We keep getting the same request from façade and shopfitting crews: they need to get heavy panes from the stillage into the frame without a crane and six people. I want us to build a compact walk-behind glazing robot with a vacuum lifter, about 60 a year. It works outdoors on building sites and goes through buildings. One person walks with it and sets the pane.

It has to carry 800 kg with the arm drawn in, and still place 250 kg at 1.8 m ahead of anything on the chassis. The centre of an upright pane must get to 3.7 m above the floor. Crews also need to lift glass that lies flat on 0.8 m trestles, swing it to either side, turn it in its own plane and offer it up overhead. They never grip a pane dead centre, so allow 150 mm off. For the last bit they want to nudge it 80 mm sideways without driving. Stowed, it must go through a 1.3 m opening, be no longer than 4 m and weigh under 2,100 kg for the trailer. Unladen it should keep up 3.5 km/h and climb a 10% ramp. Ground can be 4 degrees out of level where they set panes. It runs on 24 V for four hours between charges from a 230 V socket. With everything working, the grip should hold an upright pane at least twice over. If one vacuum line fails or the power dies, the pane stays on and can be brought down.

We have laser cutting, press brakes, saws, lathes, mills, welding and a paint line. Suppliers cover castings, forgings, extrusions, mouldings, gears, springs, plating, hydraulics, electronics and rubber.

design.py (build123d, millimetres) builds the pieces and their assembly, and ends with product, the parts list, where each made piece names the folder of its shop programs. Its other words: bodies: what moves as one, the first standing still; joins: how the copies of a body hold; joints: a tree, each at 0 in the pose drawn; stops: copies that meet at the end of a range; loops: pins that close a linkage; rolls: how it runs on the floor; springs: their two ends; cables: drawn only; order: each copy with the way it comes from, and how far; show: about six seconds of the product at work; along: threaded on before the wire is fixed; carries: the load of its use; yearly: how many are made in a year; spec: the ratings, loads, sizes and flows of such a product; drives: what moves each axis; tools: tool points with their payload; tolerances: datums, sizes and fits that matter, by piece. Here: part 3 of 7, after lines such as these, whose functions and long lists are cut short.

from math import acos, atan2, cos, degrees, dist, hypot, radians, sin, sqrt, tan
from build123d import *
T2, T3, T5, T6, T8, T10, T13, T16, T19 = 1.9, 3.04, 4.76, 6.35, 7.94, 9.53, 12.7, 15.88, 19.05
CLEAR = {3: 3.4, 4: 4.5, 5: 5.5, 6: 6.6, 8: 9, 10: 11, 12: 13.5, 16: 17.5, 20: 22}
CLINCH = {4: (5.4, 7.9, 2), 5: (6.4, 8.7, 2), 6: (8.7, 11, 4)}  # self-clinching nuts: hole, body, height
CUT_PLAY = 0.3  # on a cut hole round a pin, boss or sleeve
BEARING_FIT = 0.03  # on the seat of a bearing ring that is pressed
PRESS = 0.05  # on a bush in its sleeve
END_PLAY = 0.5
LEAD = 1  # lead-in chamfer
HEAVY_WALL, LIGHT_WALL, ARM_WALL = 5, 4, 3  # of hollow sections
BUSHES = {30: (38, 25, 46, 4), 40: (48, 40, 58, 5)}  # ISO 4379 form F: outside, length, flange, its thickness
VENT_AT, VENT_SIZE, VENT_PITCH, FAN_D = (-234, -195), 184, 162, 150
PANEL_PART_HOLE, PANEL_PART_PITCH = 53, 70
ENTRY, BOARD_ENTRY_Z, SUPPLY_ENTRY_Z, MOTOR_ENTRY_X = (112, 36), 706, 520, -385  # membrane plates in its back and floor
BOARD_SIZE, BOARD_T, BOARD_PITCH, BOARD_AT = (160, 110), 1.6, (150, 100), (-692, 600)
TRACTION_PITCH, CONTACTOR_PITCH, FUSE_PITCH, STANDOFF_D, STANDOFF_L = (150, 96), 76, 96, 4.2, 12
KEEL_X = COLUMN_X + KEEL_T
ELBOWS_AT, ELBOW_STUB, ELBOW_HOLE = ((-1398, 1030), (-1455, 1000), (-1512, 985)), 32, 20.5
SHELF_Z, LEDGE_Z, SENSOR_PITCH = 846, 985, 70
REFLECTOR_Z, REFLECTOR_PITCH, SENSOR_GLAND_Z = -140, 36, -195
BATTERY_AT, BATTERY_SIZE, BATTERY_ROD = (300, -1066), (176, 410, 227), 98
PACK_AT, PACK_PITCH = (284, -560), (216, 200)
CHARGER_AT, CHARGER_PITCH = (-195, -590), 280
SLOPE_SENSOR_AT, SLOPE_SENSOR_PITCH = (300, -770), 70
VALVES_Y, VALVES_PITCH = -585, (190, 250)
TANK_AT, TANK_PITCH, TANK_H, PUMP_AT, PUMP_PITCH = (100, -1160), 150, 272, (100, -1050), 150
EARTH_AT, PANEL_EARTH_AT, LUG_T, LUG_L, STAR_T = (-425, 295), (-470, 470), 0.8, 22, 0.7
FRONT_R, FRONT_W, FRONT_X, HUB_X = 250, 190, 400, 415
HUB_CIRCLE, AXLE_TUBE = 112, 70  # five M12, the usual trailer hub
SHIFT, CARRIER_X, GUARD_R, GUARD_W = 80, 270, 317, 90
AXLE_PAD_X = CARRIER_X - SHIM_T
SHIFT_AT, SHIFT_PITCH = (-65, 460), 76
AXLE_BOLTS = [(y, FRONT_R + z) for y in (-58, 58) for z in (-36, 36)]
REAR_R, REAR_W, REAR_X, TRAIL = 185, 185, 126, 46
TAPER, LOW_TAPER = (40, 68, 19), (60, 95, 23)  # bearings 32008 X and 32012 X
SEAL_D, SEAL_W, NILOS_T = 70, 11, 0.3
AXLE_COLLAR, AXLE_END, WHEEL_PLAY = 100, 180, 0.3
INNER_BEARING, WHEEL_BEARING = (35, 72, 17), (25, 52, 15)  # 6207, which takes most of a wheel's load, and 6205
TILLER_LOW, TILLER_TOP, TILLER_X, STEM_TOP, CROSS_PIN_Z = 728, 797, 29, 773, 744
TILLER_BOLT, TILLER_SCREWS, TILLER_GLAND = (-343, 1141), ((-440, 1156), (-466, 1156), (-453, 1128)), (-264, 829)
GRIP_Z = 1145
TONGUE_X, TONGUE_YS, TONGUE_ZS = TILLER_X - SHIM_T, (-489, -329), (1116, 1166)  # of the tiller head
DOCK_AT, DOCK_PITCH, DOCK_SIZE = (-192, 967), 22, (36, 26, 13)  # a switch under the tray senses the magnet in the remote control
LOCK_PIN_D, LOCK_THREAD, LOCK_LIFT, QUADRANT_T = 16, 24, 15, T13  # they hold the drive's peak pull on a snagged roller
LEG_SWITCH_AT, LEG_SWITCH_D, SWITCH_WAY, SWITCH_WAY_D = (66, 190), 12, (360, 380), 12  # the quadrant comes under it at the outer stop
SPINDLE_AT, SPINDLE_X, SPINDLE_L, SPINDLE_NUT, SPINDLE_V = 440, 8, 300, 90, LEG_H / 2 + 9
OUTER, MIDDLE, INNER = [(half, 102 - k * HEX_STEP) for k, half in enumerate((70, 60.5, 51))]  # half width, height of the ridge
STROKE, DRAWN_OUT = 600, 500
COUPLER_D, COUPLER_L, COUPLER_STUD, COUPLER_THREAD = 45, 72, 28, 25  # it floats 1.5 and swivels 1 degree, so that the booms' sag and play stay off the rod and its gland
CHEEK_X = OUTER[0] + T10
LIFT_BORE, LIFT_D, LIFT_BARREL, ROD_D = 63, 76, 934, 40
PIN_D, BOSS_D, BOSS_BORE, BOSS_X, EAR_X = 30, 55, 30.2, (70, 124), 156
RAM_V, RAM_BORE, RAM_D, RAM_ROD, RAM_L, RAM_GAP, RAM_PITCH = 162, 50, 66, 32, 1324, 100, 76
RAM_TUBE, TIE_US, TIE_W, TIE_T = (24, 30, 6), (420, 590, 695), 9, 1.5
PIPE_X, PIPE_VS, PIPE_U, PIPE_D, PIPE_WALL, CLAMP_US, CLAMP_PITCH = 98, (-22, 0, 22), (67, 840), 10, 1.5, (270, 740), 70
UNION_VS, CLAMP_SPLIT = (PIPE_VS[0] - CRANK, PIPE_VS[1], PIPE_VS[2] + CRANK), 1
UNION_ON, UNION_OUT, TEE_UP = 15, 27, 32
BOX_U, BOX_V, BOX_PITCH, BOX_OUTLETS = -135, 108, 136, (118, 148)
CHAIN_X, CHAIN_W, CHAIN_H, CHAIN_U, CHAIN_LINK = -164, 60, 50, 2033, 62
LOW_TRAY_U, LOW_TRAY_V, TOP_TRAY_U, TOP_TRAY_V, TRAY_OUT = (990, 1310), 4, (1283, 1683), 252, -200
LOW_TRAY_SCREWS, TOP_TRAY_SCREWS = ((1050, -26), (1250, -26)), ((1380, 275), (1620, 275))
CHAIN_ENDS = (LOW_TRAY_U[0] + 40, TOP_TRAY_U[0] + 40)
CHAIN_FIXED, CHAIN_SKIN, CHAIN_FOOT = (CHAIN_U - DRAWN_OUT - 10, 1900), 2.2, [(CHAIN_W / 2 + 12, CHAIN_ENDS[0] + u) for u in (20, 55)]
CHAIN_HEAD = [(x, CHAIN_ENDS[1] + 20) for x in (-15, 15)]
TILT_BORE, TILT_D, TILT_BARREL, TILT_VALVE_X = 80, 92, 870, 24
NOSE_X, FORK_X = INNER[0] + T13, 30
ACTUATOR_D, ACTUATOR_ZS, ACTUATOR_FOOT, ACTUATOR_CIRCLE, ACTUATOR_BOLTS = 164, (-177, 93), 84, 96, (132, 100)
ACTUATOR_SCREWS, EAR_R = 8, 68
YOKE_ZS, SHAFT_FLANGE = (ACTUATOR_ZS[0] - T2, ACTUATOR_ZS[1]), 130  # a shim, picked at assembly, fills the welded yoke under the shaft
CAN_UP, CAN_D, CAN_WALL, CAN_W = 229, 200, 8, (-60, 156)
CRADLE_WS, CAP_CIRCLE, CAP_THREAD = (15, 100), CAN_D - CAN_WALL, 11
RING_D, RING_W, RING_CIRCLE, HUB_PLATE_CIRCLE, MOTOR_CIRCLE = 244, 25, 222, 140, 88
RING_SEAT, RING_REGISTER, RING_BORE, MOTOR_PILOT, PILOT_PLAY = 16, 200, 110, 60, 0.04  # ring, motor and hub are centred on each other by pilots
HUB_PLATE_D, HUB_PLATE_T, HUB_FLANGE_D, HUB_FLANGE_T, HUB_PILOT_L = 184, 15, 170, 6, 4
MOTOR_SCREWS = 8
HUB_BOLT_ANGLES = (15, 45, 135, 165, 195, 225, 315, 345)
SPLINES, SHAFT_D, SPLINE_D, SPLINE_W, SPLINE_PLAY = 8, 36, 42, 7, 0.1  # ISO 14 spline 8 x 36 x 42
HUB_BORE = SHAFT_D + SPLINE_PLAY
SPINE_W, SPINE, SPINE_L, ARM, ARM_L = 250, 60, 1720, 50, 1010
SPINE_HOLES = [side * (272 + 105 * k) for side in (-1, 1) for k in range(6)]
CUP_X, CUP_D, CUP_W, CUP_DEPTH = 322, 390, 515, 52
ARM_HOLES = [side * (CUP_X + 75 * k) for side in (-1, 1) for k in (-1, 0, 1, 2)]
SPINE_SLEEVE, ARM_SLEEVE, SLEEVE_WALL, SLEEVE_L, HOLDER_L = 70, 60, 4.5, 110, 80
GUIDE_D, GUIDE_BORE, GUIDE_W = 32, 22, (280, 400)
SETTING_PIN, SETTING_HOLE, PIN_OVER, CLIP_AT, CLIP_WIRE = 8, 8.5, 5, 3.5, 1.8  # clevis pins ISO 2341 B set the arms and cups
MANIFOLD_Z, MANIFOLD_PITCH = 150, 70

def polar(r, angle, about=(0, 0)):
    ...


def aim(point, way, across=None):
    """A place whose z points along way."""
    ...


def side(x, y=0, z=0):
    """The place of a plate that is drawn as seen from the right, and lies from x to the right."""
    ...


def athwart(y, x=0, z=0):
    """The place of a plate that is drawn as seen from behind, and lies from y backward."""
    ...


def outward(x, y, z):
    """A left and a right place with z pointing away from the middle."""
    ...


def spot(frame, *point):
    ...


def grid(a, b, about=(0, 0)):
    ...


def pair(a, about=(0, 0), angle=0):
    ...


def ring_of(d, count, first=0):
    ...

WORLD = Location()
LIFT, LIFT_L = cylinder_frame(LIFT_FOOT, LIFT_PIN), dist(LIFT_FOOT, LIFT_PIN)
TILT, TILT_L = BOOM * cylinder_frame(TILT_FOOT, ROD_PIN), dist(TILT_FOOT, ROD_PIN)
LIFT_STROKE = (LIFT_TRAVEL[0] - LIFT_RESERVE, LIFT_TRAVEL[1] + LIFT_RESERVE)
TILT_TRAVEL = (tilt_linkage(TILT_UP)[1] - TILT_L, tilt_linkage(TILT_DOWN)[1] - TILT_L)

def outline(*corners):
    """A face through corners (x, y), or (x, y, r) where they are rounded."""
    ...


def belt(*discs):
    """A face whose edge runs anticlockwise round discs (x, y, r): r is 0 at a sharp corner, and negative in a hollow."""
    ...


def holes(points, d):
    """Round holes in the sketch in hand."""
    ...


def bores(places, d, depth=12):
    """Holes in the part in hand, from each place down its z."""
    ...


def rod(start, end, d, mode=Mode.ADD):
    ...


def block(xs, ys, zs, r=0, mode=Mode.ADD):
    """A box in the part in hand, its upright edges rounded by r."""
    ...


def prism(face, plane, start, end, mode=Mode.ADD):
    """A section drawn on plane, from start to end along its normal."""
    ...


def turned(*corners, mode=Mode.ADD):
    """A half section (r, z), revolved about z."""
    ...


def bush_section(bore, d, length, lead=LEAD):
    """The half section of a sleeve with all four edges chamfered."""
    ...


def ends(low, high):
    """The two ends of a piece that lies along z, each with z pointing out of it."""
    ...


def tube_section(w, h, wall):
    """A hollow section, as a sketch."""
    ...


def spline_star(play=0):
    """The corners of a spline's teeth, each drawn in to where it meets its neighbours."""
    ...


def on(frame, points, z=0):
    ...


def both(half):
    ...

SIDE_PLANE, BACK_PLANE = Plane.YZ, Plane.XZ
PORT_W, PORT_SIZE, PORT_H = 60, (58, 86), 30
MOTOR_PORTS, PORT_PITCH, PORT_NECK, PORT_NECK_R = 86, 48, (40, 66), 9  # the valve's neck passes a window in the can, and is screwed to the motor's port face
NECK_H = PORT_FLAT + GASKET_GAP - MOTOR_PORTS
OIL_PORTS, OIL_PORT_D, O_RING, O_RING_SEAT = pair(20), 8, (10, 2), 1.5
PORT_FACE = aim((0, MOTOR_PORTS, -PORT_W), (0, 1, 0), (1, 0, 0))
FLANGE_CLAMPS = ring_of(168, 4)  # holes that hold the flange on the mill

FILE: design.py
def make_can_flange():
    """The ring's seat and register and the motor's bore are finished in one setting, after welding."""
    bore, register = MOTOR_PILOT / 2, (RING_REGISTER - PILOT_PLAY) / 2
    with BuildPart() as flange:
        turned((bore, 0), (RING_D / 2, 0), (RING_D / 2, RING_SEAT), (register, RING_SEAT), (register, T19), (bore, T19))
        bores(on(WORLD, ring_of(RING_CIRCLE, 8, 22.5), RING_SEAT), 10, RING_SEAT)
        bores(on(WORLD, ring_of(MOTOR_CIRCLE, MOTOR_SCREWS), T19), CLEAR[12], T19)
        bores(on(WORLD, FLANGE_CLAMPS, T19), CLEAR[6], T19)
    return flange.part


def make_can_cap():
    with BuildPart() as cap:
        with BuildSketch():
            Circle(CAN_D / 2 + 2)
            holes(ring_of(CAP_CIRCLE, 4, 45), CLEAR[4])
        extrude(amount=T3)
    return cap.part


# ================================================================ cup frame
RING_BACK = CAN_W[1] + RING_SEAT
HUB_BACK = SPINE_W - SPINE / 2 - HUB_PLATE_T
RING_FACE, HUB_W = HUB_BACK - HUB_FLANGE_T, (RING_BACK + 4, HUB_BACK + HUB_PLATE_T - 1)
HUB_BOLTS = [polar(HUB_PLATE_CIRCLE / 2, a) for a in HUB_BOLT_ANGLES]


def make_hub_plate():
    """The side that lies on the drive hub is faced after welding."""
    with BuildPart() as plate:
        with BuildSketch():
            Circle(HUB_PLATE_D / 2)
            holes([(0, 0)], BOSS_D + 2 * CUT_PLAY)
            holes(HUB_BOLTS, CLEAR[12])
        extrude(amount=HUB_PLATE_T)
    return plate.part


def make_drive_hub():  # its flange is clamped between the ring's inner race and the hub plate, and lies on z = 0
    (back, front), bore, r, pilot, rim = [w - RING_FACE for w in HUB_W], HUB_BORE / 2, BOSS_D / 2, (RING_BORE - PILOT_PLAY) / 2, HUB_FLANGE_D / 2
    with BuildPart() as hub:
        turned((bore + LEAD, back), (r - LEAD, back), (r, back + LEAD), (r, -HUB_PILOT_L), (pilot - LEAD, -HUB_PILOT_L), (pilot, LEAD - HUB_PILOT_L), (pilot, 0), (rim - 0.5, 0), (rim, 0.5),
               (rim, HUB_FLANGE_T - 0.5), (rim - 0.5, HUB_FLANGE_T), (r, HUB_FLANGE_T), (r, front - LEAD), (r - LEAD, front), (bore + LEAD, front), (bore, front - LEAD), (bore, back + LEAD))
        prism(outline(*spline_star(SPLINE_PLAY)), Plane.XY, back, front, Mode.SUBTRACT)
        bores(on(WORLD, HUB_BOLTS, HUB_FLANGE_T), CLEAR[12])
    return hub.part


def make_spine():
    with BuildPart() as spine:
        extrude(tube_section(SPINE, SPINE, HEAVY_WALL), amount=SPINE_L / 2, both=True)
        bores([side(SPINE / 2, 0, z) for z in SPINE_HOLES], SETTING_HOLE, SPINE)
        bores([aim((0, SPINE / 2, s * MANIFOLD_Z + z), (0, 1, 0)) for s in (-1, 1) for z in both(MANIFOLD_PITCH / 2)], 5)
    return spine.part


def make_spine_sleeve():
    with BuildPart() as sleeve:
        extrude(tube_section(SPINE_SLEEVE, SPINE_SLEEVE, SLEEVE_WALL), amount=SLEEVE_L / 2, both=True)
        bores([side(SPINE_SLEEVE / 2)], SETTING_HOLE, SPINE_SLEEVE)
    return sleeve.part


def make_cross_arm():
    with BuildPart() as arm:
        extrude(tube_section(ARM, ARM, ARM_WALL), amount=ARM_L / 2, both=True)
        bores([side(ARM / 2, 0, z) for z in ARM_HOLES], SETTING_HOLE, ARM)
    return arm.part


def make_cup_sleeve():
    with BuildPart() as sleeve:
        extrude(tube_section(ARM_SLEEVE, ARM_SLEEVE, SLEEVE_WALL), amount=HOLDER_L / 2, both=True)
        bores([side(ARM_SLEEVE / 2)], SETTING_HOLE, ARM_SLEEVE)
    return sleeve.part


def make_stem_guide():
    with BuildPart() as guide:
        with BuildSketch():
            Circle(GUIDE_D / 2)
            Circle(GUIDE_BORE / 2, mode=Mode.SUBTRACT)
        extrude(amount=GUIDE_W[1] - GUIDE_W[0])
    return guide.part


STEM_L, STEM_THREADS, CUP_GIVE, STEM_COLLAR = CUP_W - CUP_DEPTH - GUIDE_W[0], (28, 24), 20, 25
STEM_RELIEF, RELIEF_L, RELIEF_R = 13, 4, 1.5
STEM_FLATS, FLATS_L, FLATS_AT = 21, 12.7, STEM_L - 12  # the spanner draws the collar tight on the cup at 120 N m, before the spring goes on


def make_cup_stem():
    r, (rear, front), step, collar = GUIDE_BORE / 2 - 0.2, STEM_THREADS, GUIDE_W[1] - GUIDE_W[0] + CUP_GIVE, STEM_COLLAR / 2
    with BuildPart() as stem:
        turned((0, -rear), (6.5, -rear), (8, 1.5 - rear), (8, 0), (r - 0.5, 0), (r, 0.5), (r, step), (collar, step), (collar, STEM_L),
               (STEM_RELIEF / 2, STEM_L, RELIEF_R), (STEM_RELIEF / 2, STEM_L + RELIEF_L, RELIEF_R), (8, STEM_L + RELIEF_L), (8, STEM_L + front - 1.5), (6.5, STEM_L + front), (0, STEM_L + front))
        for s in (-1, 1):
            block(both(collar), sorted((s * STEM_FLATS / 2, s * collar)), (FLATS_AT - FLATS_L / 2, FLATS_AT + FLATS_L / 2), mode=Mode.SUBTRACT)
    return stem.part


SPRING_D, SPRING_WIRE, SPRING_FITTED, SPRING_FREE = 32, 3, CUP_W - CUP_DEPTH - GUIDE_W[1], 75


def make_cup_spring():
    with BuildPart() as spring:
        with BuildSketch():
            Circle(SPRING_D / 2)
            Circle(SPRING_D / 2 - SPRING_WIRE, mode=Mode.SUBTRACT)
        extrude(amount=SPRING_FITTED)
    return spring.part


def make_control_board():
    with BuildPart() as board:
        with BuildSketch():
            RectangleRounded(*BOARD_SIZE, 3)
            holes(grid(*BOARD_PITCH), 3.2)
        extrude(amount=BOARD_T)
    return board.part


# ================================================================ standard parts
HEX_AF = {6: 10, 8: 13, 10: 16, 12: 18, 16: 24, 20: 30}

KEY_AF = {3: 2.5, 4: 3, 5: 4, 6: 5, 8: 6, 10: 8, 12: 10, 16: 14}


def hex_prism(af, start, end, mode=Mode.ADD):
    prism(outline(*ring_of(af / cos(radians(30)), 6)), Plane.XY, start, end, mode)


def make_cap_screw(d, length):
    head = {3: 5.5, 4: 7, 5: 8.5, 6: 10, 8: 13, 10: 16, 12: 18, 16: 24}[d]
    with BuildPart() as screw:
        turned((0, -length), (d / 2, -length), (d / 2, 0), (head / 2, 0), (head / 2, d), (0, d))
        hex_prism(KEY_AF[d], d / 2, d, Mode.SUBTRACT)
    return screw.part


def make_button_screw(d, length):
    head, high = {4: 7.6, 5: 9.5, 6: 10.5, 8: 14}[d], 0.55 * d
    with BuildPart() as screw:
        turned((0, -length), (d / 2, -length), (d / 2, 0), (head / 2, 0), (head / 2, 0.15 * high), (0.45 * head, 0.45 * high), (0.26 * head, high), (0, high))
        hex_prism(0.62 * d, 0.3 * high, high, Mode.SUBTRACT)
    return screw.part


def make_countersunk_screw(d, length):
    with BuildPart() as screw:
        turned((0, -length), (d / 2, -length), (d / 2, -0.62 * d), (1.12 * d, 0), (0, 0))
        hex_prism(0.66 * d, -0.4 * d, 0, Mode.SUBTRACT)
    return screw.part


def make_hex_bolt(d, length):
    with BuildPart() as bolt:
        rod((0, 0, -length), (0, 0, 0), d)
        hex_prism(HEX_AF[d], 0, {6: 4, 8: 5.3, 10: 6.4, 12: 7.5, 16: 10, 20: 12.5}[d])
    return bolt.part


def make_wing_screw(d, length):
    with BuildPart() as screw:
        turned((0, -length), (d / 2, -length), (d / 2, 0), (6.5, 0), (5, 8), (0, 8))
        prism(outline((-5, 1), (5, 1), (17, 9, 5), (13, 18, 3), (3, 7), (-3, 7), (-13, 18, 3), (-17, 9, 5)), BACK_PLANE, *both(1.25))
    return screw.part


def make_lock_nut(d):
    high, top = {8: (6.8, 9.2), 12: (10.8, 14.4), 16: (14.8, 19.6)}[d]
    with BuildPart() as nut:
        hex_prism(HEX_AF[d], 0, high)
        rod((0, 0, high), (0, 0, top), 0.88 * HEX_AF[d])
        bores([Pos(0, 0, top)], d, top)
    return nut.part


def make_clinch_nut(d):
    shank, body, high = CLINCH[d]
    with BuildPart() as nut:
        turned((d / 2, -0.9), (shank / 2, -0.9), (shank / 2, 0), (body / 2, 0), (body / 2, high), (d / 2, high))
    return nut.part


def make_coupling_nut():
    with BuildPart() as nut:
        hex_prism(HEX_AF[12], 0, SPINDLE_NUT)
        bores([Pos(0, 0, SPINDLE_NUT)], 12, SPINDLE_NUT)
    return nut.part


def make_ring(bore, d, length, start=0):
    """A washer, a standoff, a plain seal or one ring of a ball bearing; with no bore, a threaded rod, a stud or a set screw."""
    with BuildPart() as ring:
        turned((bore / 2, start), (d / 2, start), (d / 2, start + length), (bore / 2, start + length))
    return ring.part


def make_spring_pin(d, length):
    """As it sits in its hole; free, it is 0.5 larger."""
    with BuildPart() as spring_pin:
        turned((d / 4, 0), (d / 2 - 0.2, 0), (d / 2, 1), (d / 2, length - 1), (d / 2 - 0.2, length), (d / 4, length))
    return spring_pin.part


def make_clevis_pin(grip):
    r, length = SETTING_PIN / 2, grip + PIN_OVER
    with BuildPart() as clevis_pin:
        turned((0, -length), (r - LEAD, -length), (r, LEAD - length), (r, 0), (7, 0), (7, 2), (6, 3), (0, 3))
        bores([side(r, 0, CLIP_AT - length)], 2, SETTING_PIN)
    return clevis_pin.part


def make_r_clip():
    """Its straight leg lies along x; the waved one is drawn a little into the pin that it grips."""
    with BuildPart() as clip:
        with BuildLine() as wire:
            FilletPolyline((14, 0), (-26, 0), (-26, 9), (-14, 9), (-6, 2.4), (0, 5.45), (6, 2.4), (14, 7), radius=3)
        add(Solid.sweep(Face(Wire.make_circle(CLIP_WIRE / 2, Plane(wire.wire() @ 0, z_dir=wire.wire() % 0))), wire.wire()))
    return clip.part


def make_bush(d):
    """Its flange lies on z = 0, and its body runs down."""
    outside, length, flange, t = BUSHES[d]
    r = (outside + PRESS) / 2
    with BuildPart() as bush:
        turned((d / 2, t - length), (r - 0.5, t - length), (r, t - length + 1), (r, 0), (flange / 2, 0), (flange / 2, t), (d / 2 + 0.5, t), (d / 2, t - 0.5))
    return bush.part


def make_bearing_cone(bore, d, width):
    r, race, edge = bore / 2, d / 2 - 3, 1.5
    with BuildPart() as cone:
        turned((r + edge, 0), (race - 4, 0), (race - 4, 3), (race, 4), (race - (width - 5) / 4, width - 1), (r, width - 1), (r, edge))
    return cone.part


def make_bearing_cup(d, width):
    race = d / 2 - 3.05
    with BuildPart() as cup:
        turned((race, 4.5), (d / 2, 4.5), (d / 2, width), (race - (width - 4.5) / 4, width))
    return cup.part


def make_bearing_ring(bore, d, width):
    """The inner ring of a ball bearing, whose edges clear the radius at a shoulder."""
    with BuildPart() as ring:
        turned(*bush_section(bore, d, width, 1.1))
    return ring.part


def make_nilos_ring():
    with BuildPart() as ring:
        turned((TAPER[0] / 2, 0), (32, 0), (32, -4.4), (32 + NILOS_T, -4.4), (32 + NILOS_T, NILOS_T), (TAPER[0] / 2, NILOS_T))
    return ring.part


def make_shaft_nut():
    with BuildPart() as nut:
        turned((TAPER[0] / 2, 0), (25, 0), (29, 2), (29, 9), (TAPER[0] / 2, 9))
        with PolarLocations(29, 4):
            Box(5, 6, 20, mode=Mode.SUBTRACT)
    return nut.part


# ================================================================ wheels and axle
def tread(section, count, arc, phase=0):
    """A row of blocks round a tyre."""
    first = Solid.revolve(Plane.XZ * outline(*section), arc, Axis.Z)
    return [Rot(0, 0, (k + phase) * 360 / count - arc / 2) * first for k in range(count)]


def carcass(crown, width, seat, flange, bead, shoulder):
    half, belly = width / 2, flange + (crown - flange) * 0.35
    outer = [(seat, bead), (flange + 1, bead), (belly, half, 30), (crown, half - 3, shoulder)]
    inner = [(crown - 10, half - 14, shoulder - 10), (belly, half - 11, 20), (seat, bead - 12)]
    flipped = lambda corners: [(c[0], -c[1], *c[2:]) for c in corners[::-1]]
    turned(*outer, *flipped(outer), *flipped(inner), *inner)


def make_front_tyre():
    r = FRONT_R
    steps = [[(r - 18, -4), (r, -4), (r, 28), (r - 18, 28)], [(r - 20, 27), (r - 0.5, 27), (r - 3, 60), (r - 26, 60)], [(r - 28, 59), (r - 3.5, 59), (r - 9, 84), (r - 22, 94), (r - 52, 95), (r - 52, 86)]]
    with BuildPart() as tyre:
        carcass(r - 13, FRONT_W - 4, 135, 150, 78, 36)
        add([lug for s in (-1, 1) for k, step in enumerate(steps) for lug in tread([(a, s * b) for a, b in step], 16, 9, (s + 1) / 4 + 0.2 * k)])
    return tyre.part


def make_rear_tyre():
    r = REAR_R
    rows = [[(r - 12, 16), (r - 0.3, 16), (r - 1.5, 40), (r - 14, 40)], [(r - 16, 45), (r - 2, 45), (r - 8, 71), (r - 22, 66)], [(r - 24, 69), (r - 10, 76), (r - 22, 87), (r - 38, 92), (r - 40, 83)]]
    with BuildPart() as tyre:
        carcass(r - 7, REAR_W - 2, 96, 108, 77, 42)
        add([*tread([(r - 12, -11), (r, -11), (r, 11), (r - 12, 11)], 24, 11), *[b for s in (-1, 1) for k, row in enumerate(rows) for b in tread([(a, s * z) for a, z in row], 24, 11, (k + 1) / 2)]])
    return tyre.part


def rim_band(seat, flange, bead):
    well = seat - 14
    outer = [(flange, bead + 5), (flange, bead), (seat, bead), (seat, bead - 24), (well, bead - 36)]
    inner = [(well - 4, bead - 34), (seat - 4, bead - 22), (seat - 4, bead + 2), (seat + 3, bead + 5)]
    turned(*outer, *[(r, -z) for r, z in (*outer[::-1], *inner[::-1])], *inner)


def make_front_rim():
    face = HUB_X - FRONT_X
    with BuildPart() as rim:
        rim_band(135, 150, 78)
        turned((33.2, face), (78, face), (100, face + 14), (119, face + 14), (119, face + 20), (99, face + 20), (77, face + 6), (33.2, face + 6))
        bores(on(WORLD, ring_of(HUB_CIRCLE, 5), face + 6), CLEAR[12])
        rod((0, -122, 45), (0, -108, 72), 8)
    return rim.part


def make_rear_rim():
    a, b = AXLE_COLLAR - REAR_X, AXLE_END - REAR_X
    (big, deep), (small, width) = [((bearing[1] - BEARING_FIT / 2) / 2, bearing[2]) for bearing in (INNER_BEARING, WHEEL_BEARING)]
    with BuildPart() as rim:
        rim_band(96, 108, 77)
        turned((big, a), (41, a), (41, 10), (52, 10), (62, 20), (80, 20), (80, 25), (60, 25), (50, 15), (31, 15), (31, b), (small, b), (small, b - width), (23, b - width),
               (23, 10), (33, 0), (33, a + deep), (big, a + deep))
        rod((-62, -58, 47), (-52, -50, 73), 7)
    return rim.part


def make_transaxle():
    with BuildPart() as axle:
        rod((-HUB_X + 20, 0, 0), (HUB_X - 20, 0, 0), AXLE_TUBE)
        prism(belt((0, 0, 105), (135, -25, 78)), SIDE_PLANE, 40, 150)
        rod((-140, 135, -25), (40, 135, -25), 150)
        rod((-200, 135, -25), (-140, 135, -25), 112)
        for s in (-1, 1):
            prism(outline(*[(y, z, 14) for y, z in ((-76, -54), (76, -54), (76, 54), (-76, 54))]), SIDE_PLANE, *sorted((s * (AXLE_PAD_X - 20), s * AXLE_PAD_X)))
            rod((s * (HUB_X - 20), 0, 0), (s * (HUB_X - 120), 0, 0), 35.06, Mode.SUBTRACT)
        bores([at for y, z in AXLE_BOLTS for at in outward(AXLE_PAD_X, y, z - FRONT_R)], 12, 20)
    return axle.part


def make_axle_hub():
    with BuildPart() as hub:
        turned((0, -119.8), (17.5, -119.8), (17.5, -19.8), (34, -19.8), (34, -16), (72, -16), (72, 0), (33, 0), (33, 18), (26, 26), (0, 26))
        bores(on(WORLD, ring_of(HUB_CIRCLE, 5)), 12, 16)
    return hub.part


# ================================================================ cylinders: z along the rod
def barrel(d, bore, rod_d, start, end, piston, travel):
    """The tube from start to end; the piston, 40 long, stands at piston as drawn and meets the ends at travel."""
    turned((0, start), (d / 2 - 4, start), (d / 2, start + 4), (d / 2, end - 2), (d / 2 - 2, end), (rod_d / 2 + 0.04, end), (rod_d / 2 + 0.04, piston + 40 + travel[1]),
           (bore / 2, piston + 40 + travel[1]), (bore / 2, piston + travel[0]), (0, piston + travel[0]))


def piston_rod(bore, rod_d, piston, end):
    turned((0, piston), (bore / 2 - 0.04, piston), (bore / 2 - 0.04, piston + 40), (rod_d / 2, piston + 40), (rod_d / 2, end), (0, end))


def eye(z, way, width, r=31):
    prism(belt((0, z, r), (way * 18, z + way * 48, 2), (-way * 18, z + way * 48, 2)), SIDE_PLANE, *both(width / 2))
    bores([side(width / 2, 0, z)], PIN_D, width)


LIFT_EYE = EAR_X - BOSS_X[1] - 2 * END_PLAY
LIFT_PISTON, TILT_PISTON, RAM_PISTON, LIFT_NECK = 200, 420, -1000, 61
LOAD_PORT = aim((0, LIFT_D / 2 + 36, 140), (0, 1, 0))  # into the piston side of the load-holding valve


def make_lift_barrel():
    with BuildPart() as case:
        barrel(LIFT_D, LIFT_BORE, ROD_D, 48, LIFT_BARREL, LIFT_PISTON + 40, LIFT_STROKE)
        eye(0, 1, LIFT_EYE)
        block(both(24), (LIFT_D / 2 - 6, LIFT_D / 2 + 36), (110, 200), 3)  # load-holding valve
        bores([LOAD_PORT], 14, 14)
    return case.part


def make_lift_rod():
    with BuildPart() as ram:
        piston_rod(LIFT_BORE, ROD_D, LIFT_PISTON + 40, LIFT_L - LIFT_NECK)
    return ram.part


def make_lift_rod_end():
    with BuildPart() as end:
        rod((0, 0, -LIFT_NECK), (0, 0, -47), 56)
        eye(0, -1, LIFT_EYE)
    return end.part


def make_load_sensor():
    with BuildPart() as sensor:
        rod((0, 0, -12), (0, 0, 0), 14)
        hex_prism(22, 0, 10)
        turned((0, 10), (10, 10), (10, 44), (6, 46), (6, 58), (0, 58))
    return sensor.part


def make_tilt_rod_end():
    with BuildPart() as end:
        rod((0, 0, -48), (0, 0, -20), 46)
        rod((END_PLAY - FORK_X, 0, 0), (FORK_X - END_PLAY, 0, 0), 60)
        bores([side(FORK_X)], PIN_D, 2 * FORK_X)
    return end.part


def make_tilt_barrel():
    half = INNER[0] - END_PLAY
    with BuildPart() as case:
        barrel(TILT_D, TILT_BORE, ROD_D, 26, TILT_BARREL, TILT_PISTON, TILT_TRAVEL)
        rod((-half, 0, 0), (half, 0, 0), 62)
        bores([side(half)], PIN_D, 2 * half)
        block(both(TILT_VALVE_X), (TILT_D / 2 - 6, TILT_D / 2 + 34), (150, 250), 3)
        rod((0, TILT_D / 2 - 4, TILT_BARREL - 70), (0, TILT_D / 2 + 24, TILT_BARREL - 70), 28)
        rod((0, TILT_D / 2 + 12, 250), (0, TILT_D / 2 + 12, TILT_BARREL - 70), 12)
    return case.part


def make_tilt_rod():
    with BuildPart() as ram:
        piston_rod(TILT_BORE, ROD_D, TILT_PISTON, TILT_L - 48)
    return ram.part


def make_telescope_barrel():
    """Its flange bears on z = 0; y points away from the boom."""
    with BuildPart() as case:
        barrel(RAM_D, RAM_BORE, RAM_ROD, -RAM_L, 0, RAM_PISTON, (0, STROKE))
        prism(belt((0, -1, 33), (RAM_PITCH / 2, 0, 14), (0, 4, 38), (-RAM_PITCH / 2, 0, 14)), Plane.XY, -46, 0)
        rod((0, 0, -46), (0, 0, 0), RAM_ROD + 0.08, Mode.SUBTRACT)
        bores(on(WORLD, pair(RAM_PITCH)), 12, 30)
        block(both(22), (RAM_D / 2 - 5, RAM_D / 2 + 14), (-RAM_L + 190, -RAM_L + 270), 3)
        rod((0, RAM_D / 2 + 10, -RAM_L + 150), (0, RAM_D / 2 + 10, -RAM_L + 195), 26)  # the seat valve's coil
        rod((*RAM_TUBE[:2], -RAM_L + 270), (*RAM_TUBE[:2], -46), 2 * RAM_TUBE[2])
        rod((16, 24, -RAM_L + 255), (30, 36, -RAM_L + 275), 14)
    return case.part


ROD_END = RAM_GAP - COUPLER_L


def make_telescope_rod():
    with BuildPart() as ram:
        piston_rod(RAM_BORE, RAM_ROD, RAM_PISTON, ROD_END)
        bores([Pos(0, 0, ROD_END)], 20, COUPLER_STUD + 4)
    return ram.part


def make_rod_coupler():  # its ball and floating plate are inside the case
    with BuildPart() as coupler:
        rod((0, 0, -COUPLER_STUD), (0, 0, 14), 20)
        hex_prism(27, 0, 10)
        rod((0, 0, 14), (0, 0, COUPLER_L - 14), COUPLER_D)
        hex_prism(36, COUPLER_L - 14, COUPLER_L)
        bores([Pos(0, 0, COUPLER_L)], 20, COUPLER_THREAD)
    return coupler.part


def make_cable_tie():
    x, y, r = RAM_TUBE
    with BuildPart() as tie:
        with BuildSketch():
            add(belt((0, 0, RAM_D / 2 + TIE_T), (x, y, r + TIE_T)))
            with Locations((-RAM_D / 2 - 4, 0)):
                Rectangle(8, 12)
            add(belt((0, 0, RAM_D / 2), RAM_TUBE), mode=Mode.SUBTRACT)
        extrude(amount=TIE_W / 2, both=True)
    return tie.part


def make_shift_barrel():
    with BuildPart() as case:
        barrel(50, 40, 22, -250, 16, -140, both(SHIFT))
        prism(belt((0, 0, 30), (SHIFT_PITCH / 2, 0, 10), (0, 0.01, 30), (-SHIFT_PITCH / 2, 0, 10)), Plane.XY, 0, 12)
        rod((0, 0, 0), (0, 0, 12), 22.08, Mode.SUBTRACT)
        bores(on(WORLD, pair(SHIFT_PITCH), 12), CLEAR[8])
    return case.part


def make_shift_rod():
    with BuildPart() as ram:
        piston_rod(40, 22, -140, CARRIER_X - KEEL_X)
        bores([Pos(0, 0, CARRIER_X - KEEL_X)], 12, 24)
    return ram.part


# ================================================================ head drives
def make_slew_housing():
    low, top, r = ACTUATOR_ZS[0] + 8.2, ACTUATOR_ZS[1] - 8.2, ACTUATOR_D / 2
    with BuildPart() as case:
        turned((0, low), (r - 3, low), (r, low + 3), (r, top - 3), (r - 3, top), (0, top))
        for z in both(ACTUATOR_BOLTS[1] / 2):
            block(both(r), (-ACTUATOR_FOOT, 28 - ACTUATOR_FOOT), (z - 20, z + 20))
        bores([Pos(0, 0, top)], 116.08, top - low)
        bores(on(athwart(-ACTUATOR_FOOT), grid(*ACTUATOR_BOLTS)), 16, 28)
    return case.part


SHAFT_THREADS = [at for end in ends(*ACTUATOR_ZS) for at in on(end, ring_of(ACTUATOR_CIRCLE, ACTUATOR_SCREWS))]


def make_slew_shaft():
    (low, top), r = ACTUATOR_ZS, SHAFT_FLANGE / 2
    with BuildPart() as shaft:
        turned((0, low), (r - LEAD, low), (r, low + LEAD), (r, low + 8), (58, low + 8), (58, top - 8), (r, top - 8), (r, top - LEAD), (r - LEAD, top), (0, top))
        bores(SHAFT_THREADS, 12, 24)
    return shaft.part


def make_slewing_outer():
    recess = RING_REGISTER / 2
    with BuildPart() as race:
        turned((92.05, 4.5), (recess, 4.5), (recess, 0.5), (recess + 0.5, 0), (RING_D / 2, 0), (RING_D / 2, RING_W), (92.05, RING_W), (92.05, 21.1), (98.1, 15), (92.05, 8.9))
        bores(on(WORLD, ring_of(RING_CIRCLE, 8, 22.5), RING_W), CLEAR[10], RING_W)
    return race.part


def make_slewing_inner():
    top, bore = RING_FACE - RING_BACK, RING_BORE / 2
    with BuildPart() as race:
        turned((bore, 4.5), (92, 4.5), (92, 9), (98, 15), (92, 21), (92, top), (bore + LEAD, top), (bore, top - LEAD))
        bores(on(WORLD, HUB_BOLTS, top), 12, top - 4.5)
    return race.part


def make_rotator_motor():
    pilot, bore = (MOTOR_PILOT - PILOT_PLAY) / 2, SHAFT_D / 2 + 0.04
    with BuildPart() as motor:
        turned((0, -204), (50, -204), (54, -200), (54, -130), (70, -128), (70, -94), (80, -92), (80, -6), (74, 0), (pilot, 0), (pilot, 12 - LEAD), (pilot - LEAD, 12), (bore, 12), (bore, -30), (24, -30), (24, -50), (0, -50))
        bores(on(WORLD, ring_of(MOTOR_CIRCLE, MOTOR_SCREWS)), 12, 22)
        block(both(22), (44, MOTOR_PORTS), (-PORT_W - 35, -PORT_W + 35))
        bores(on(PORT_FACE, pair(PORT_PITCH, angle=90)), 8, 16)
        bores(on(PORT_FACE, OIL_PORTS), OIL_PORT_D)
    return motor.part


def make_rotator_shaft():
    with BuildPart() as shaft:
        turned((0, -49.9), (23.9, -49.9), (23.9, -30.1), (SHAFT_D / 2, -30.1), (SHAFT_D / 2, 59), (SHAFT_D / 2 - 1, 60), (0, 60))
        prism(outline(*spline_star()), Plane.XY, 20, 59)
    return shaft.part


def make_port_block():
    """Its neck stands on z = 0, with a recess for an O-ring round each port."""
    top = NECK_H + PORT_H
    with BuildPart() as ports:
        block(*[both(size / 2) for size in PORT_NECK], (0, NECK_H), PORT_NECK_R)
        block(*[both(size / 2) for size in PORT_SIZE], (NECK_H, top), 4)
        for y in both(12):
            rod((-44, y, NECK_H + PORT_H / 2), (44, y, NECK_H + PORT_H / 2), 18)
        bores(on(WORLD, pair(PORT_PITCH, angle=90), top), CLEAR[8], top)
        bores(on(WORLD, OIL_PORTS, O_RING_SEAT), O_RING[0] + 2 * O_RING[1], O_RING_SEAT)
        bores(on(WORLD, OIL_PORTS, NECK_H), OIL_PORT_D, NECK_H)
    return ports.part


def make_o_ring(bore, cord):
    with BuildPart() as ring:
        Torus((bore + cord) / 2, cord / 2)
    return ring.part


# ================================================================ cups
CUP_PORT = (0, -72)


def make_cup_plate():
    with BuildPart() as plate:
        turned((0, -12), (120, -12), (120, -32), (116, -34), (30, -34), (25, -38), (25, -CUP_DEPTH), (8, -CUP_DEPTH), (8, 26 - CUP_DEPTH), (0, 26 - CUP_DEPTH))
        rod((*CUP_PORT, -34), (*CUP_PORT, -72), 22)
        bores([aim((*p, -34), (0, 0, -1)) for p in ring_of(190, 6)], 7, 3)
    return plate.part


def make_cup_seal():
    with BuildPart() as seal:
        turned((0, -12), (120, -12), (120, -33), (138, -33, 8), (172, -20, 30), (CUP_D / 2, -4), (CUP_D / 2, 0), (CUP_D / 2 - 22, 0), (150, -7), (0, -7))
    return seal.part


def make_manifold():
    with BuildPart() as manifold:
        block(both(18), both(MANIFOLD_PITCH / 2 + 9), (0, 24), 3)
        bores(on(WORLD, pair(MANIFOLD_PITCH, angle=90), 24), CLEAR[5], 24)
        for y in both(14):
            rod((-36, y, 12), (36, y, 12), 15)
    return manifold.part


# ================================================================ tiller head
def grip_body():
    rows = [(-487, 57, 56, 2), (-512, 116, 70, 10), (-568, 190, 76, 13), (-645, 176, 72, 18), (-694, 154, 80, 19), (-748, 148, 76, 20)]  # y, width, height, rise
    with BuildPart() as body:
        loft([Plane.XZ.offset(-y) * outline(*[(x, GRIP_Z + rise + z, 16) for x, z in ((-w / 2, -h / 2), (w / 2, -h / 2), (w / 2, h / 2), (-w / 2, h / 2))]) for y, w, h, rise in rows], ruled=True)
    return body.part


GRIP_END, GRIP_UP, GRIP_D, THUMB_X = -708, 26, 38, (82, 120)


def make_tiller_head():
    with BuildPart() as head:
        add(grip_body())
        block(both(TONGUE_X), TONGUE_YS, TONGUE_ZS)
        for s in (-1, 1):
            with BuildLine() as loop:
                FilletPolyline((s * 45, -552, GRIP_Z + 16), (s * 222, -556, GRIP_Z), (s * 325, -710, GRIP_Z - 12), (s * 145, GRIP_END, GRIP_Z + GRIP_UP), (s * 50, GRIP_END, GRIP_Z + GRIP_UP), radius=46)
            add(Solid.sweep(Face(Wire.make_circle(GRIP_D / 2, Plane(loop.wire() @ 0, z_dir=loop.wire() % 0))), loop.wire()))
        rod((-78, -610, GRIP_Z + 26), (-102, -610, GRIP_Z + 32), 26)
        bores(outward(TONGUE_X, *TILLER_BOLT), 12, 22)
        bores([at for y, z in TILLER_SCREWS for at in outward(TONGUE_X, y, z)], 8, 16)
    return head.part


def make_thumb_switch():
    with BuildPart() as switch:
        with BuildSketch():
            add(belt((0, 0, 30), (-14, 26, 10), (-26, 0, 10), (-14, -30, 10)))
            holes([(0, 0)], GRIP_D + 0.1)
        extrude(amount=THUMB_X[1] - THUMB_X[0])
    return switch.part


def make_belly_switch():
    with BuildPart() as switch:
        prism(outline((-748, GRIP_Z + 60), (-748, GRIP_Z - 22), (-768, GRIP_Z - 22, 8), (-782, GRIP_Z + 28, 30), (-770, GRIP_Z + 60, 14)), SIDE_PLANE, *both(70))
        block(both(28), (-796, -770), (GRIP_Z, GRIP_Z + 22), mode=Mode.SUBTRACT)
    return switch.part


def make_tiller_key():
    with BuildPart() as key:
        block(both(20), both(22), (-6, 6), 8)
    return key.part


def tiller_keys():
    """Raise and lower rockers near the front of the head, and the horn behind them."""
    return [Pos(x, y, GRIP_Z + z) for y, z, xs in ((-534, 50, both(28)), (-618, 51, both(21))) for x in xs]


def make_tiller_case():
    with BuildPart() as case:
        add(make_tiller_head())
        add([at * make_tiller_key() for at in tiller_keys()], mode=Mode.SUBTRACT)
    return case.part


# ================================================================ small bought parts
def feet(xs, ys, t, points, d):
    block(xs, ys, (0, t), 4)
    bores(on(WORLD, points, t), CLEAR[d], t)


def make_steering_sensor():
    with BuildPart() as sensor:
        feet(both(43), both(22), 5, pair(SENSOR_PITCH), 5)
        rod((0, 0, 5), (0, 0, 34), 28)
        block(both(27), (-40, 34), (34, 112), 5)
        rod((0, 0, 0), (0, 0, 60), 10.06, Mode.SUBTRACT)
    return sensor.part


def make_sensor_coupling():
    low, folds = STEM_TOP - SHELF_Z - T6, TILLER_TOP - SHELF_Z - T6 + 2
    with BuildPart() as coupling:
        turned((0, low - 8), (4, low - 8), (4, low), (13, low), (13, folds), *[(r, folds + 6 * k + z) for k in range(7) for r, z in ((18, 0), (18, 3), (14.5, 3), (14.5, 6))], (14.5, -0.2), (5, -0.2), (5, 59.8), (0, 59.8))
    return coupling.part


def make_bubble_level():
    with BuildPart() as level:
        turned((0, 0), (26, 0), (26, 3), (20, 3), (20, 11, 4), (0, 11))
    return level.part


def make_reflector():
    with BuildPart() as reflector:
        feet(both(32), both(11), 6, pair(REFLECTOR_PITCH), 5)
    return reflector.part


def make_elbow():
    """Its stub takes the lock nut and the inner hose; the outer hose leaves along y."""
    with BuildPart() as elbow:
        rod((0, 0, -ELBOW_STUB), (0, 0, 0), 20)
        hex_prism(27, 0, 10)
        rod((0, 0, 10), (0, 0, 50), 22)
        rod((0, 0, 38), (0, 30, 38), 20)
    return elbow.part


def make_bulkhead_nut():
    with BuildPart() as nut:
        hex_prism(27, 0, 6)
        bores([Pos(0, 0, 6)], 20, 6)
    return nut.part


def make_gland(d):
    r = d / 2
    with BuildPart() as gland:
        turned((r - 3, -6), (r, -6), (r, 0), (r + 2, 0), (r + 2, d + 2), (r - 1, d + 7), (r - 3, d + 7))
        hex_prism(d + 5, 0, 5)
        bores([Pos(0, 0, 5)], d - 6, 5)
    return gland.part


def make_grommet(d, t, length=None):
    """Lines a round hole, or a slot so long, in a plate t thick; its lip lies on z = 0."""
    with BuildPart() as grommet:
        for grow, start, end, mode in ((0, -t - 1, 0, Mode.ADD), (12, 0, 2, Mode.ADD), (-5, -t - 1, 2, Mode.SUBTRACT)):
            with BuildSketch(Plane.XY.offset(start)):
                SlotOverall(length + grow, d + grow, rotation=90) if length else Circle((d + grow) / 2)
            extrude(amount=end - start, mode=mode)
    return grommet.part


def make_lead_entry(leads):
    """Each lead is pushed through a membrane, which seals and grips it; the lip lies on z = 0."""
    with BuildPart() as entry:
        for grow, start, end in ((0, -T2 - 3, 0), (10, 0, 3)):
            with BuildSketch(Plane.XY.offset(start)):
                SlotOverall(*[size + grow for size in ENTRY])
            extrude(amount=end - start)
        for x, d in leads:
            bores([Pos(x, 0, 3)], d)
    return entry.part


def make_seal_strip(length, w, t):
    with BuildPart() as seal:
        Box(length, w, t, align=(Align.CENTER, Align.CENTER, Align.MIN))
    return seal.part


def make_notch_grommet():
    with BuildPart() as grommet:
        prism(outline((2, 8), (2, -2.5), (-T2 - 2, -2.5), (-T2 - 2, 8), (-T2, 8), (-T2, 0), (0, 0), (0, 8)), SIDE_PLANE, *both(50))
    return grommet.part


def make_earth_lug():
    with BuildPart() as lug:
        prism(belt((0, 0, 6), (0, LUG_L - 8, 2)), Plane.XY, 0, LUG_T)
        rod((0, LUG_L - 10, 2.6), (0, LUG_L, 2.6), 4.6)
        bores([Pos(0, 0, LUG_T)], 6.4, LUG_T)
    return lug.part


def make_earth_nut():
    with BuildPart() as nut:
        hex_prism(HEX_AF[6], 0, 5.2)
        bores([Pos(0, 0, 5.2)], 6, 5.2)
    return nut.part


def make_dock_switch():
    length, high, deep = DOCK_SIZE
    with BuildPart() as switch:
        block(both(length / 2), both(high / 2), (-deep, 0), 3)
        bores(on(WORLD, pair(DOCK_PITCH)), 4, 8)
    return switch.part


def make_pipe_clamp(cap=False):
    """The screws draw the cap down on the pipes, across a gap."""
    middle = PIPE_X - CHEEK_X
    with BuildPart() as clamp:
        block(both(15), both(CLAMP_PITCH / 2 + 9), (middle + CLAMP_SPLIT / 2, 32) if cap else (0, middle - CLAMP_SPLIT / 2), 2)
        bores(on(WORLD, pair(CLAMP_PITCH, angle=90), 32), CLEAR[6], 32)
        bores([side(15, v, middle) for v in PIPE_VS], PIPE_D, 30)
    return clamp.part


def make_union(tee=False):
    """The pipe's end stops at z = 0, and the hose's nut goes on the far end; a tee branches along y."""
    middle = (UNION_OUT - UNION_ON) / 2
    with BuildPart() as union:
        rod((0, 0, -UNION_ON), (0, 0, UNION_OUT), 15)
        for start, end in ((-UNION_ON, -2), (middle - 3, middle + 3), (UNION_OUT - 13, UNION_OUT)):
            hex_prism(19, start, end)
        if tee:
            rod((0, 0, middle), (0, TEE_UP, middle), 14)
            rod((0, 0, middle), (0, TEE_UP, middle), PIPE_D - 2 * PIPE_WALL, Mode.SUBTRACT)
        bores([WORLD], PIPE_D, UNION_ON)
        bores([Pos(0, 0, UNION_OUT)], PIPE_D - 2 * PIPE_WALL, UNION_OUT)
    return union.part


HEAD_VALVES_AT, HEAD_VALVES_PITCH = [sum(v) / 2 for v in zip(*TOP_TRAY_SCREWS)], dist(*TOP_TRAY_SCREWS)


def make_head_valves():
    with BuildPart() as valves:
        feet(both(HEAD_VALVES_PITCH / 2 + 10), both(14), 4, pair(HEAD_VALVES_PITCH), 6)
        block(both(100), both(30), (0, 48), 3)
        for x in (-60, 0, 60):
            rod((x, 0, 48), (x, 0, 76), 36)
            rod((x, 0, 76), (x, 0, 88), 14)
            rod((x, 0, 82), (x, -50, 82), 7)  # its hand lever
            rod((x, -44, 82), (x, -66, 82), 16)
    return valves.part


def make_junction_box():
    with BuildPart() as box:
        feet(both(20), both(BOX_PITCH / 2 + 10), 3, pair(BOX_PITCH, angle=90), 5)
        block(both(52), both(56), (0, 34), 6)
        block(both(53), both(57), (34, 44), 6)
        rod((52, -40, 18), (72, -40, 18), 24)
        rod((72, -40, 18), (BOX_OUTLETS[1], -40, 18), 16)
        for x in BOX_OUTLETS:
            rod((x, -40, 28), (x, -40, -10), 20)
    return box.part


def link_gaps(places, w):
    """The openings between the links' bars, and the seams of their side plates."""
    add([at * Pos(6 - w / 2, -16, -36) * Solid.make_box(w - 12, 32, 72) for at in places], mode=Mode.SUBTRACT)
    add([at * Pos(s * w / 2 - 1, 20, -36) * Solid.make_box(2, 3, 72) for at in places for s in (-1, 1)], mode=Mode.SUBTRACT)


def make_chain_fixed_run():
    (closed, end), top = CHAIN_FIXED, LOW_TRAY_V + CHAIN_H
    with BuildPart() as run:
        block(both(CHAIN_W / 2), (CHAIN_ENDS[0], end), (LOW_TRAY_V, top))
        block(both(CHAIN_W / 2 - 2), (CHAIN_ENDS[0], end), (LOW_TRAY_V + 2, top - 2), mode=Mode.SUBTRACT)
        block(both(CHAIN_W / 2 - 2), (closed, end), (top - 2, top), mode=Mode.SUBTRACT)
        link_gaps([Pos(0, u, LOW_TRAY_V + CHAIN_H / 2) for u in range(CHAIN_U - 15, CHAIN_ENDS[0] + 70, -CHAIN_LINK) if u < end - 24], CHAIN_W)
        block((CHAIN_W / 2, CHAIN_W / 2 + 22), (CHAIN_ENDS[0], CHAIN_ENDS[0] + 70), (LOW_TRAY_V, LOW_TRAY_V + 8))
        bores(on(WORLD, CHAIN_FOOT, LOW_TRAY_V + 8), 5, 8)
    return run.part


def make_chain_moving_run():
    low, top, w, h = LOW_TRAY_V + CHAIN_SKIN, TOP_TRAY_V, CHAIN_W - 2 * CHAIN_SKIN, CHAIN_H - 2 * CHAIN_SKIN
    r, middle, starts = (top - low) / 2, (top + low) / 2, (CHAIN_ENDS[0] + 140, CHAIN_ENDS[1])

    def band(inset):
        a, b = r - inset, r - h + inset
        return outline((starts[0], middle - a), (CHAIN_U + a, middle - a, a - 14), (CHAIN_U + a, middle + a, a - 14), (starts[1], middle + a),
                       (starts[1], middle + b), (CHAIN_U + b, middle + b, b - 14), (CHAIN_U + b, middle - b, b - 14), (starts[0], middle - b))

    links = [Pos(0, u, middle + s * (r - h / 2)) for s, end in zip((-1, 1), starts) for u in range(CHAIN_U - 15, end + 70, -CHAIN_LINK)]
    links += [Pos(0, CHAIN_U + 7, middle) * Rot(a, 0, 0) * Pos(0, 0, h / 2 - r - 4) for a in (30, 70, 110, 150)]
    with BuildPart() as run:
        prism(band(0), SIDE_PLANE, *both(w / 2))
        prism(band(5), SIDE_PLANE, *both(w / 2 - 3), mode=Mode.SUBTRACT)
        link_gaps(links, w)
        bores(on(WORLD, CHAIN_HEAD, top), 5, 5)
    return run.part


def make_lamp_base():
    with BuildPart() as base:
        turned((0, -14), (8, -14), (8, 0), (20, 0), (20, 56), (0, 56))
    return base.part


def make_lamp_lens():
    with BuildPart() as lens:
        turned((0, 0), (20, 0), (20, 34), (19, 36), (0, 36))
    return lens.part


def make_lamp_top():
    with BuildPart() as top:
        turned((0, 0), (20, 0), (20, 14, 6), (0, 14))
    return top.part


def make_lamp_nut():
    with BuildPart() as nut:
        hex_prism(22, 0, 6)
        bores([Pos(0, 0, 6)], 16, 6)
    return nut.part

def panel_part():
    rod((0, 0, -46), (0, 0, 0), PANEL_PART_HOLE - 1)
    prism(belt((0, -PANEL_PART_PITCH / 2, 7), (0.01, 0, 31), (0, PANEL_PART_PITCH / 2, 7), (0, 0, 31)), Plane.XY, 0, 3)
    bores(on(WORLD, pair(PANEL_PART_PITCH, angle=90), 3), CLEAR[4], 3)


def make_gauge():
    with BuildPart() as gauge:
        panel_part()
        turned((0, 3), (28, 3), (27, 9), (24, 9), (24, 6), (0, 6))
    return gauge.part


def make_stop_button():
    with BuildPart() as button:
        panel_part()
        turned((0, 3), (13, 3), (13, 18), (20, 20), (20, 30, 5), (0, 32))
    return button.part


def make_isolator():
    with BuildPart() as switch:
        panel_part()
        rod((0, 0, 3), (0, 0, 14), 40)
        block(both(24), both(5), (14, 32), 3)
    return switch.part


def make_socket():
    with BuildPart() as socket:
        panel_part()
        turned((0, 3), (27, 3), (27, 12, 3), (0, 14))
    return socket.part


def make_horn():
    with BuildPart() as horn:
        panel_part()
        turned((0, 3), (27, 3), (26, 12, 2), (20, 12), (5, 4), (0, 4))
    return horn.part


def make_receiver():
    with BuildPart() as receiver:
        panel_part()
        turned((0, 3), (27, 3), (25, 26, 12), (0, 26))
    return receiver.part


def make_remote_control():
    with BuildPart() as remote:
        block(both(100), both(55), (0, 44), 16)
        with Locations(*pair(128, (0, 12))):
            add(Solid.revolve(Plane.XZ * outline((0, 44), (19, 44), (6, 58), (6, 64), (11, 66), (11, 78, 5), (0, 78)), 360, Axis.Z))  # joysticks
        turned((0, 44), (10, 44), (10, 52), (17, 54), (17, 62, 4), (0, 63))  # stop button
        for x in range(-72, 73, 36):
            rod((x, -36, 44), (x, -36, 48), 16)  # the two outer keys together release the pane
    return remote.part


def make_fan():
    with BuildPart() as fan:
        block(both(VENT_PITCH / 2 + 8), both(VENT_PITCH / 2 + 8), (-30, 0), 10)
        turned((32, -30), (FAN_D / 2, -30), (FAN_D / 2, 0), (32, 0), mode=Mode.SUBTRACT)
        with PolarLocations(0, 4, 45):
            Box(FAN_D + 4, 8, 5, align=(Align.CENTER, Align.CENTER, Align.MAX))
        add([Rot(0, 0, 360 * k / 7) * Pos(50, 0, -17) * Rot(30, 0, 0) * Pos(-21, -14, -1) * Solid.make_box(42, 28, 2) for k in range(7)])
        bores(on(WORLD, grid(VENT_PITCH, VENT_PITCH)), 5, 14)
    return fan.part


def make_plunger_body():
    r = LOCK_PIN_D / 2 + 0.04
    with BuildPart() as body:
        rod((0, 0, 0.5 - T13), (0, 0, 0), LOCK_THREAD)
        hex_prism(27, 0, 12)
        rod((0, 0, 12), (0, 0, 32), 24)
        turned((0, -T13), (r, -T13), (r, 0), (10, 0), (10, 4 + LOCK_LIFT), (r, 4 + LOCK_LIFT), (r, 32), (0, 32), mode=Mode.SUBTRACT)
    return body.part


def make_plunger_pin():
    r, tip = LOCK_PIN_D / 2, -T13 - END_PLAY - QUADRANT_T
    with BuildPart() as plunger:
        turned((0, tip), (r - LEAD, tip), (r, tip + LEAD), (r, 0), (9.9, 0), (9.9, 4), (r, 4), (r, 32.1), (12, 32.1), (19, 44, 3), (17, 52, 3), (0, 53))
    return plunger.part


def make_leg_switch():
    with BuildPart() as switch:
        rod((0, 0, 1 - T13), (0, 0, 30), LEG_SWITCH_D)
        hex_prism(17, 0, 4)
    return switch.part


def make_slope_sensor():
    with BuildPart() as sensor:
        feet(both(SLOPE_SENSOR_PITCH / 2 + 9), both(20), 4, pair(SLOPE_SENSOR_PITCH), 6)
        block(both(24), both(28), (0, 30), 5)
    return sensor.part


POSTS = ((0, -170), (0, 170))


def make_battery():
    w, length, h = BATTERY_SIZE
    with BuildPart() as battery:
        block(both(w / 2 - 2), both(length / 2 - 2), (0, h - 26), 8)
        block(both(w / 2), both(length / 2), (h - 26, h), 8)
        for x, y in POSTS:
            rod((x, y, h), (x, y, h + 16), 18)
    return battery.part


TERMINAL_FUSES = (-38, -72)


def make_terminal_fuses():
    with BuildPart() as fuses:
        block(both(16), (-90, 16), (-12, 4), 5)
        bores([WORLD], 18, 12)
        for y in TERMINAL_FUSES:
            block(both(13), (y - 15, y + 15), (4, 36), 5)
    return fuses.part


HAND_PUMP = (32, -95)


def make_power_pack():
    with BuildPart() as pack:
        feet(both(PACK_PITCH[0] / 2 + 12), both(PACK_PITCH[1] / 2 + 14), 3, grid(*PACK_PITCH), 6)
        block(both(92), both(125), (3, 280), 20)
        block(both(66), both(66), (280, 330), 6)
        turned((0, 330), (62, 330), (62, 520), (54, 540), (0, 540))
        rod((-45, 95, 280), (-45, 95, 312), 40)
        rod((-85, 0, 400), (-85, 0, 470), 50)
        x, y = HAND_PUMP
        block((x - 30, x + 30), (y - 24, y + 24), (280, 340), 4)
        rod((x, y, 340), (x, y, 385), 32)  # the hand pump, whose lever swings out through the hatch
        rod((x, y, 380), (x + 34, y - 10, 470), 14)
        rod((x + 30, y - 9, 460), (x + 45, y - 13, 500), 22)
        rod((x + 30, y, 310), (x + 44, y, 310), 36)  # the selector
        block((x + 44, x + 58), (y - 5, y + 5), (288, 332), 2)
    return pack.part


LIFT_OUTLETS, OUTLET_ZS = ((126, -24), (146, -6)), (64, 90)  # elbows on both sides, from which the lift hoses rise


def make_valve_block():
    with BuildPart() as valves:
        feet(both(VALVES_PITCH[0] / 2 + 12), both(VALVES_PITCH[1] / 2 + 14), 6, grid(*VALVES_PITCH), 8)
        block(both(42), both(150), (6, 80), 3)
        for y in range(-90, 91, 60):
            block(both(32), (y - 19, y + 19), (80, 124), 2)
            rod((-82, y, 102), (82, y, 102), 36)
        for x, y in LIFT_OUTLETS:
            rod((-x, y, OUTLET_ZS[0]), (x, y, OUTLET_ZS[0]), 14)
            for s in (-1, 1):
                rod((s * x, y, OUTLET_ZS[0] - 9), (s * x, y, OUTLET_ZS[1]), 18)
    return valves.part


def make_charger():
    with BuildPart() as charger:
        feet(both(20), both(CHARGER_PITCH / 2 + 10), 3, pair(CHARGER_PITCH, angle=90), 6)
        block(both(75), both(125), (0, 70), 6)
        for x in range(-60, 61, 20):
            block((x - 2, x + 2), both(115), (70, 84))
    return charger.part


def make_vacuum_tank():
    with BuildPart() as tank:
        feet(both(TANK_PITCH / 2 + 10), both(20), 4, pair(TANK_PITCH), 6)
        turned((0, 4), (62, 4, 14), (62, 260, 30), (12, 260), (12, TANK_H), (0, TANK_H))
        turned((0, 7), (59, 7, 11), (59, 257, 27), (0, 257), mode=Mode.SUBTRACT)
        bores([Pos(0, 0, TANK_H)], 12, 16)
    return tank.part


def make_vacuum_valve():
    with BuildPart() as valve:
        rod((0, 0, -10), (0, 0, 0), 12)
        block(both(18), both(24), (0, 30), 2)
        block(both(15), (-20, 8), (30, 62), 3)
        rod((0, 24, 15), (0, 58, 15), 24)
        rod((0, -24, 15), (0, -44, 15), 14)  # the silencer on the vent
    return valve.part


INTAKE = Pos(38, 0, 112)


def make_vacuum_pump():
    with BuildPart() as pump:
        feet(both(PUMP_PITCH / 2 + 10), both(26), 5, pair(PUMP_PITCH), 6)
        block((14, 62), both(32), (5, 112), 6)
        rod((-62, 0, 42), (14, 0, 42), 62)
        bores([INTAKE], 12, 12)
    return pump.part


def make_water_trap():
    with BuildPart() as trap:
        turned((0, -10), (6, -10), (6, 0), (16, 0), (16, 48, 5), (0, 48))
    return trap.part


def make_traction_controller():
    with BuildPart() as unit:
        feet(both(83), both(56), 6, grid(*TRACTION_PITCH), 5)
        block(both(66), both(54), (6, 48), 8)
        for x in (-45, -15, 15, 45):
            rod((x, -34, 48), (x, -34, 58), 14)
        block(both(28), (18, 38), (48, 62), 2)
    return unit.part


def make_contactor():
    with BuildPart() as unit:
        feet(both(22), both(46), 3, pair(CONTACTOR_PITCH, angle=90), 5)
        block(both(24), both(28), (3, 74), 5)
        for x in both(13):
            rod((x, 0, 74), (x, 0, 90), 10)
    return unit.part


def make_control_fuse():
    with BuildPart() as unit:
        feet(both(17), both(56), 8, pair(FUSE_PITCH, angle=90), 5)
        block(both(15), both(40), (8, 34), 4)
    return unit.part


# ================================================================ where each copy stands, what it moves with, how it is joined, and when it goes in
PLACES, BODIES, JOINS, ORDER = {}, {"chassis": []}, [], []
UP, DOWN, AHEAD, BACK, LEFT, RIGHT = (0, 0, 1), (0, 0, -1), (0, 1, 0), (0, -1, 0), (-1, 0, 0), (1, 0, 0)
HANDS = ("left", "right")


def place(piece, body, spots, frame=WORLD):
    """Adds copies of a piece to a body, and gives their names."""
    spots, first = spots if isinstance(spots, list) else [spots], len(PLACES.setdefault(piece, []))
    PLACES[piece] += [frame * at for at in spots]
    names = [f"{piece}-{first + k + 1}" for k in range(len(spots))]
    BODIES.setdefault(body, []).extend(names)
    return names


def where(copy):
    piece, number = copy.rsplit("-", 1)
    return PLACES[piece][int(number) - 1]


def heading(frame, way):
    return [round(v, 5) + 0.0 for v in Vector(spot(frame, *way)) - frame.position]


def join(how, some, others):
    JOINS.extend([a, b, how] for a in some for b in others)


def join_each(how, some, others):
    JOINS.extend([a, b, how] for a, b in zip(some, others))


def put(copies, way=UP, travel=400, frame=WORLD):
    return [{"put": list(copies), "from": heading(frame, way), "travel": travel}]


def one_by_one(copies, way=UP, travel=400, frame=WORLD):
    return [step for copy in copies for step in put([copy], way, travel, frame)]


def from_sides(copies, travel=100, frame=WORLD):
    """The first half of the copies from the left, the others from the right."""
    half = len(copies) // 2
    return put(copies[:half], LEFT, travel, frame) + put(copies[half:], RIGHT, travel, frame)


def by_path(copies, *moves, frame=WORLD):
    return [{"put": list(copies), "path": [heading(frame, move) for move in moves]}]


def straight(copies, travel=40, way=UP):
    """Screws, pins and bushes, each along its own axis."""
    ways = {}
    for copy in copies:
        ways.setdefault(tuple(heading(where(copy), way)), []).append(copy)
    return [{"put": names, "from": list(along), "travel": travel} for along, names in ways.items()]
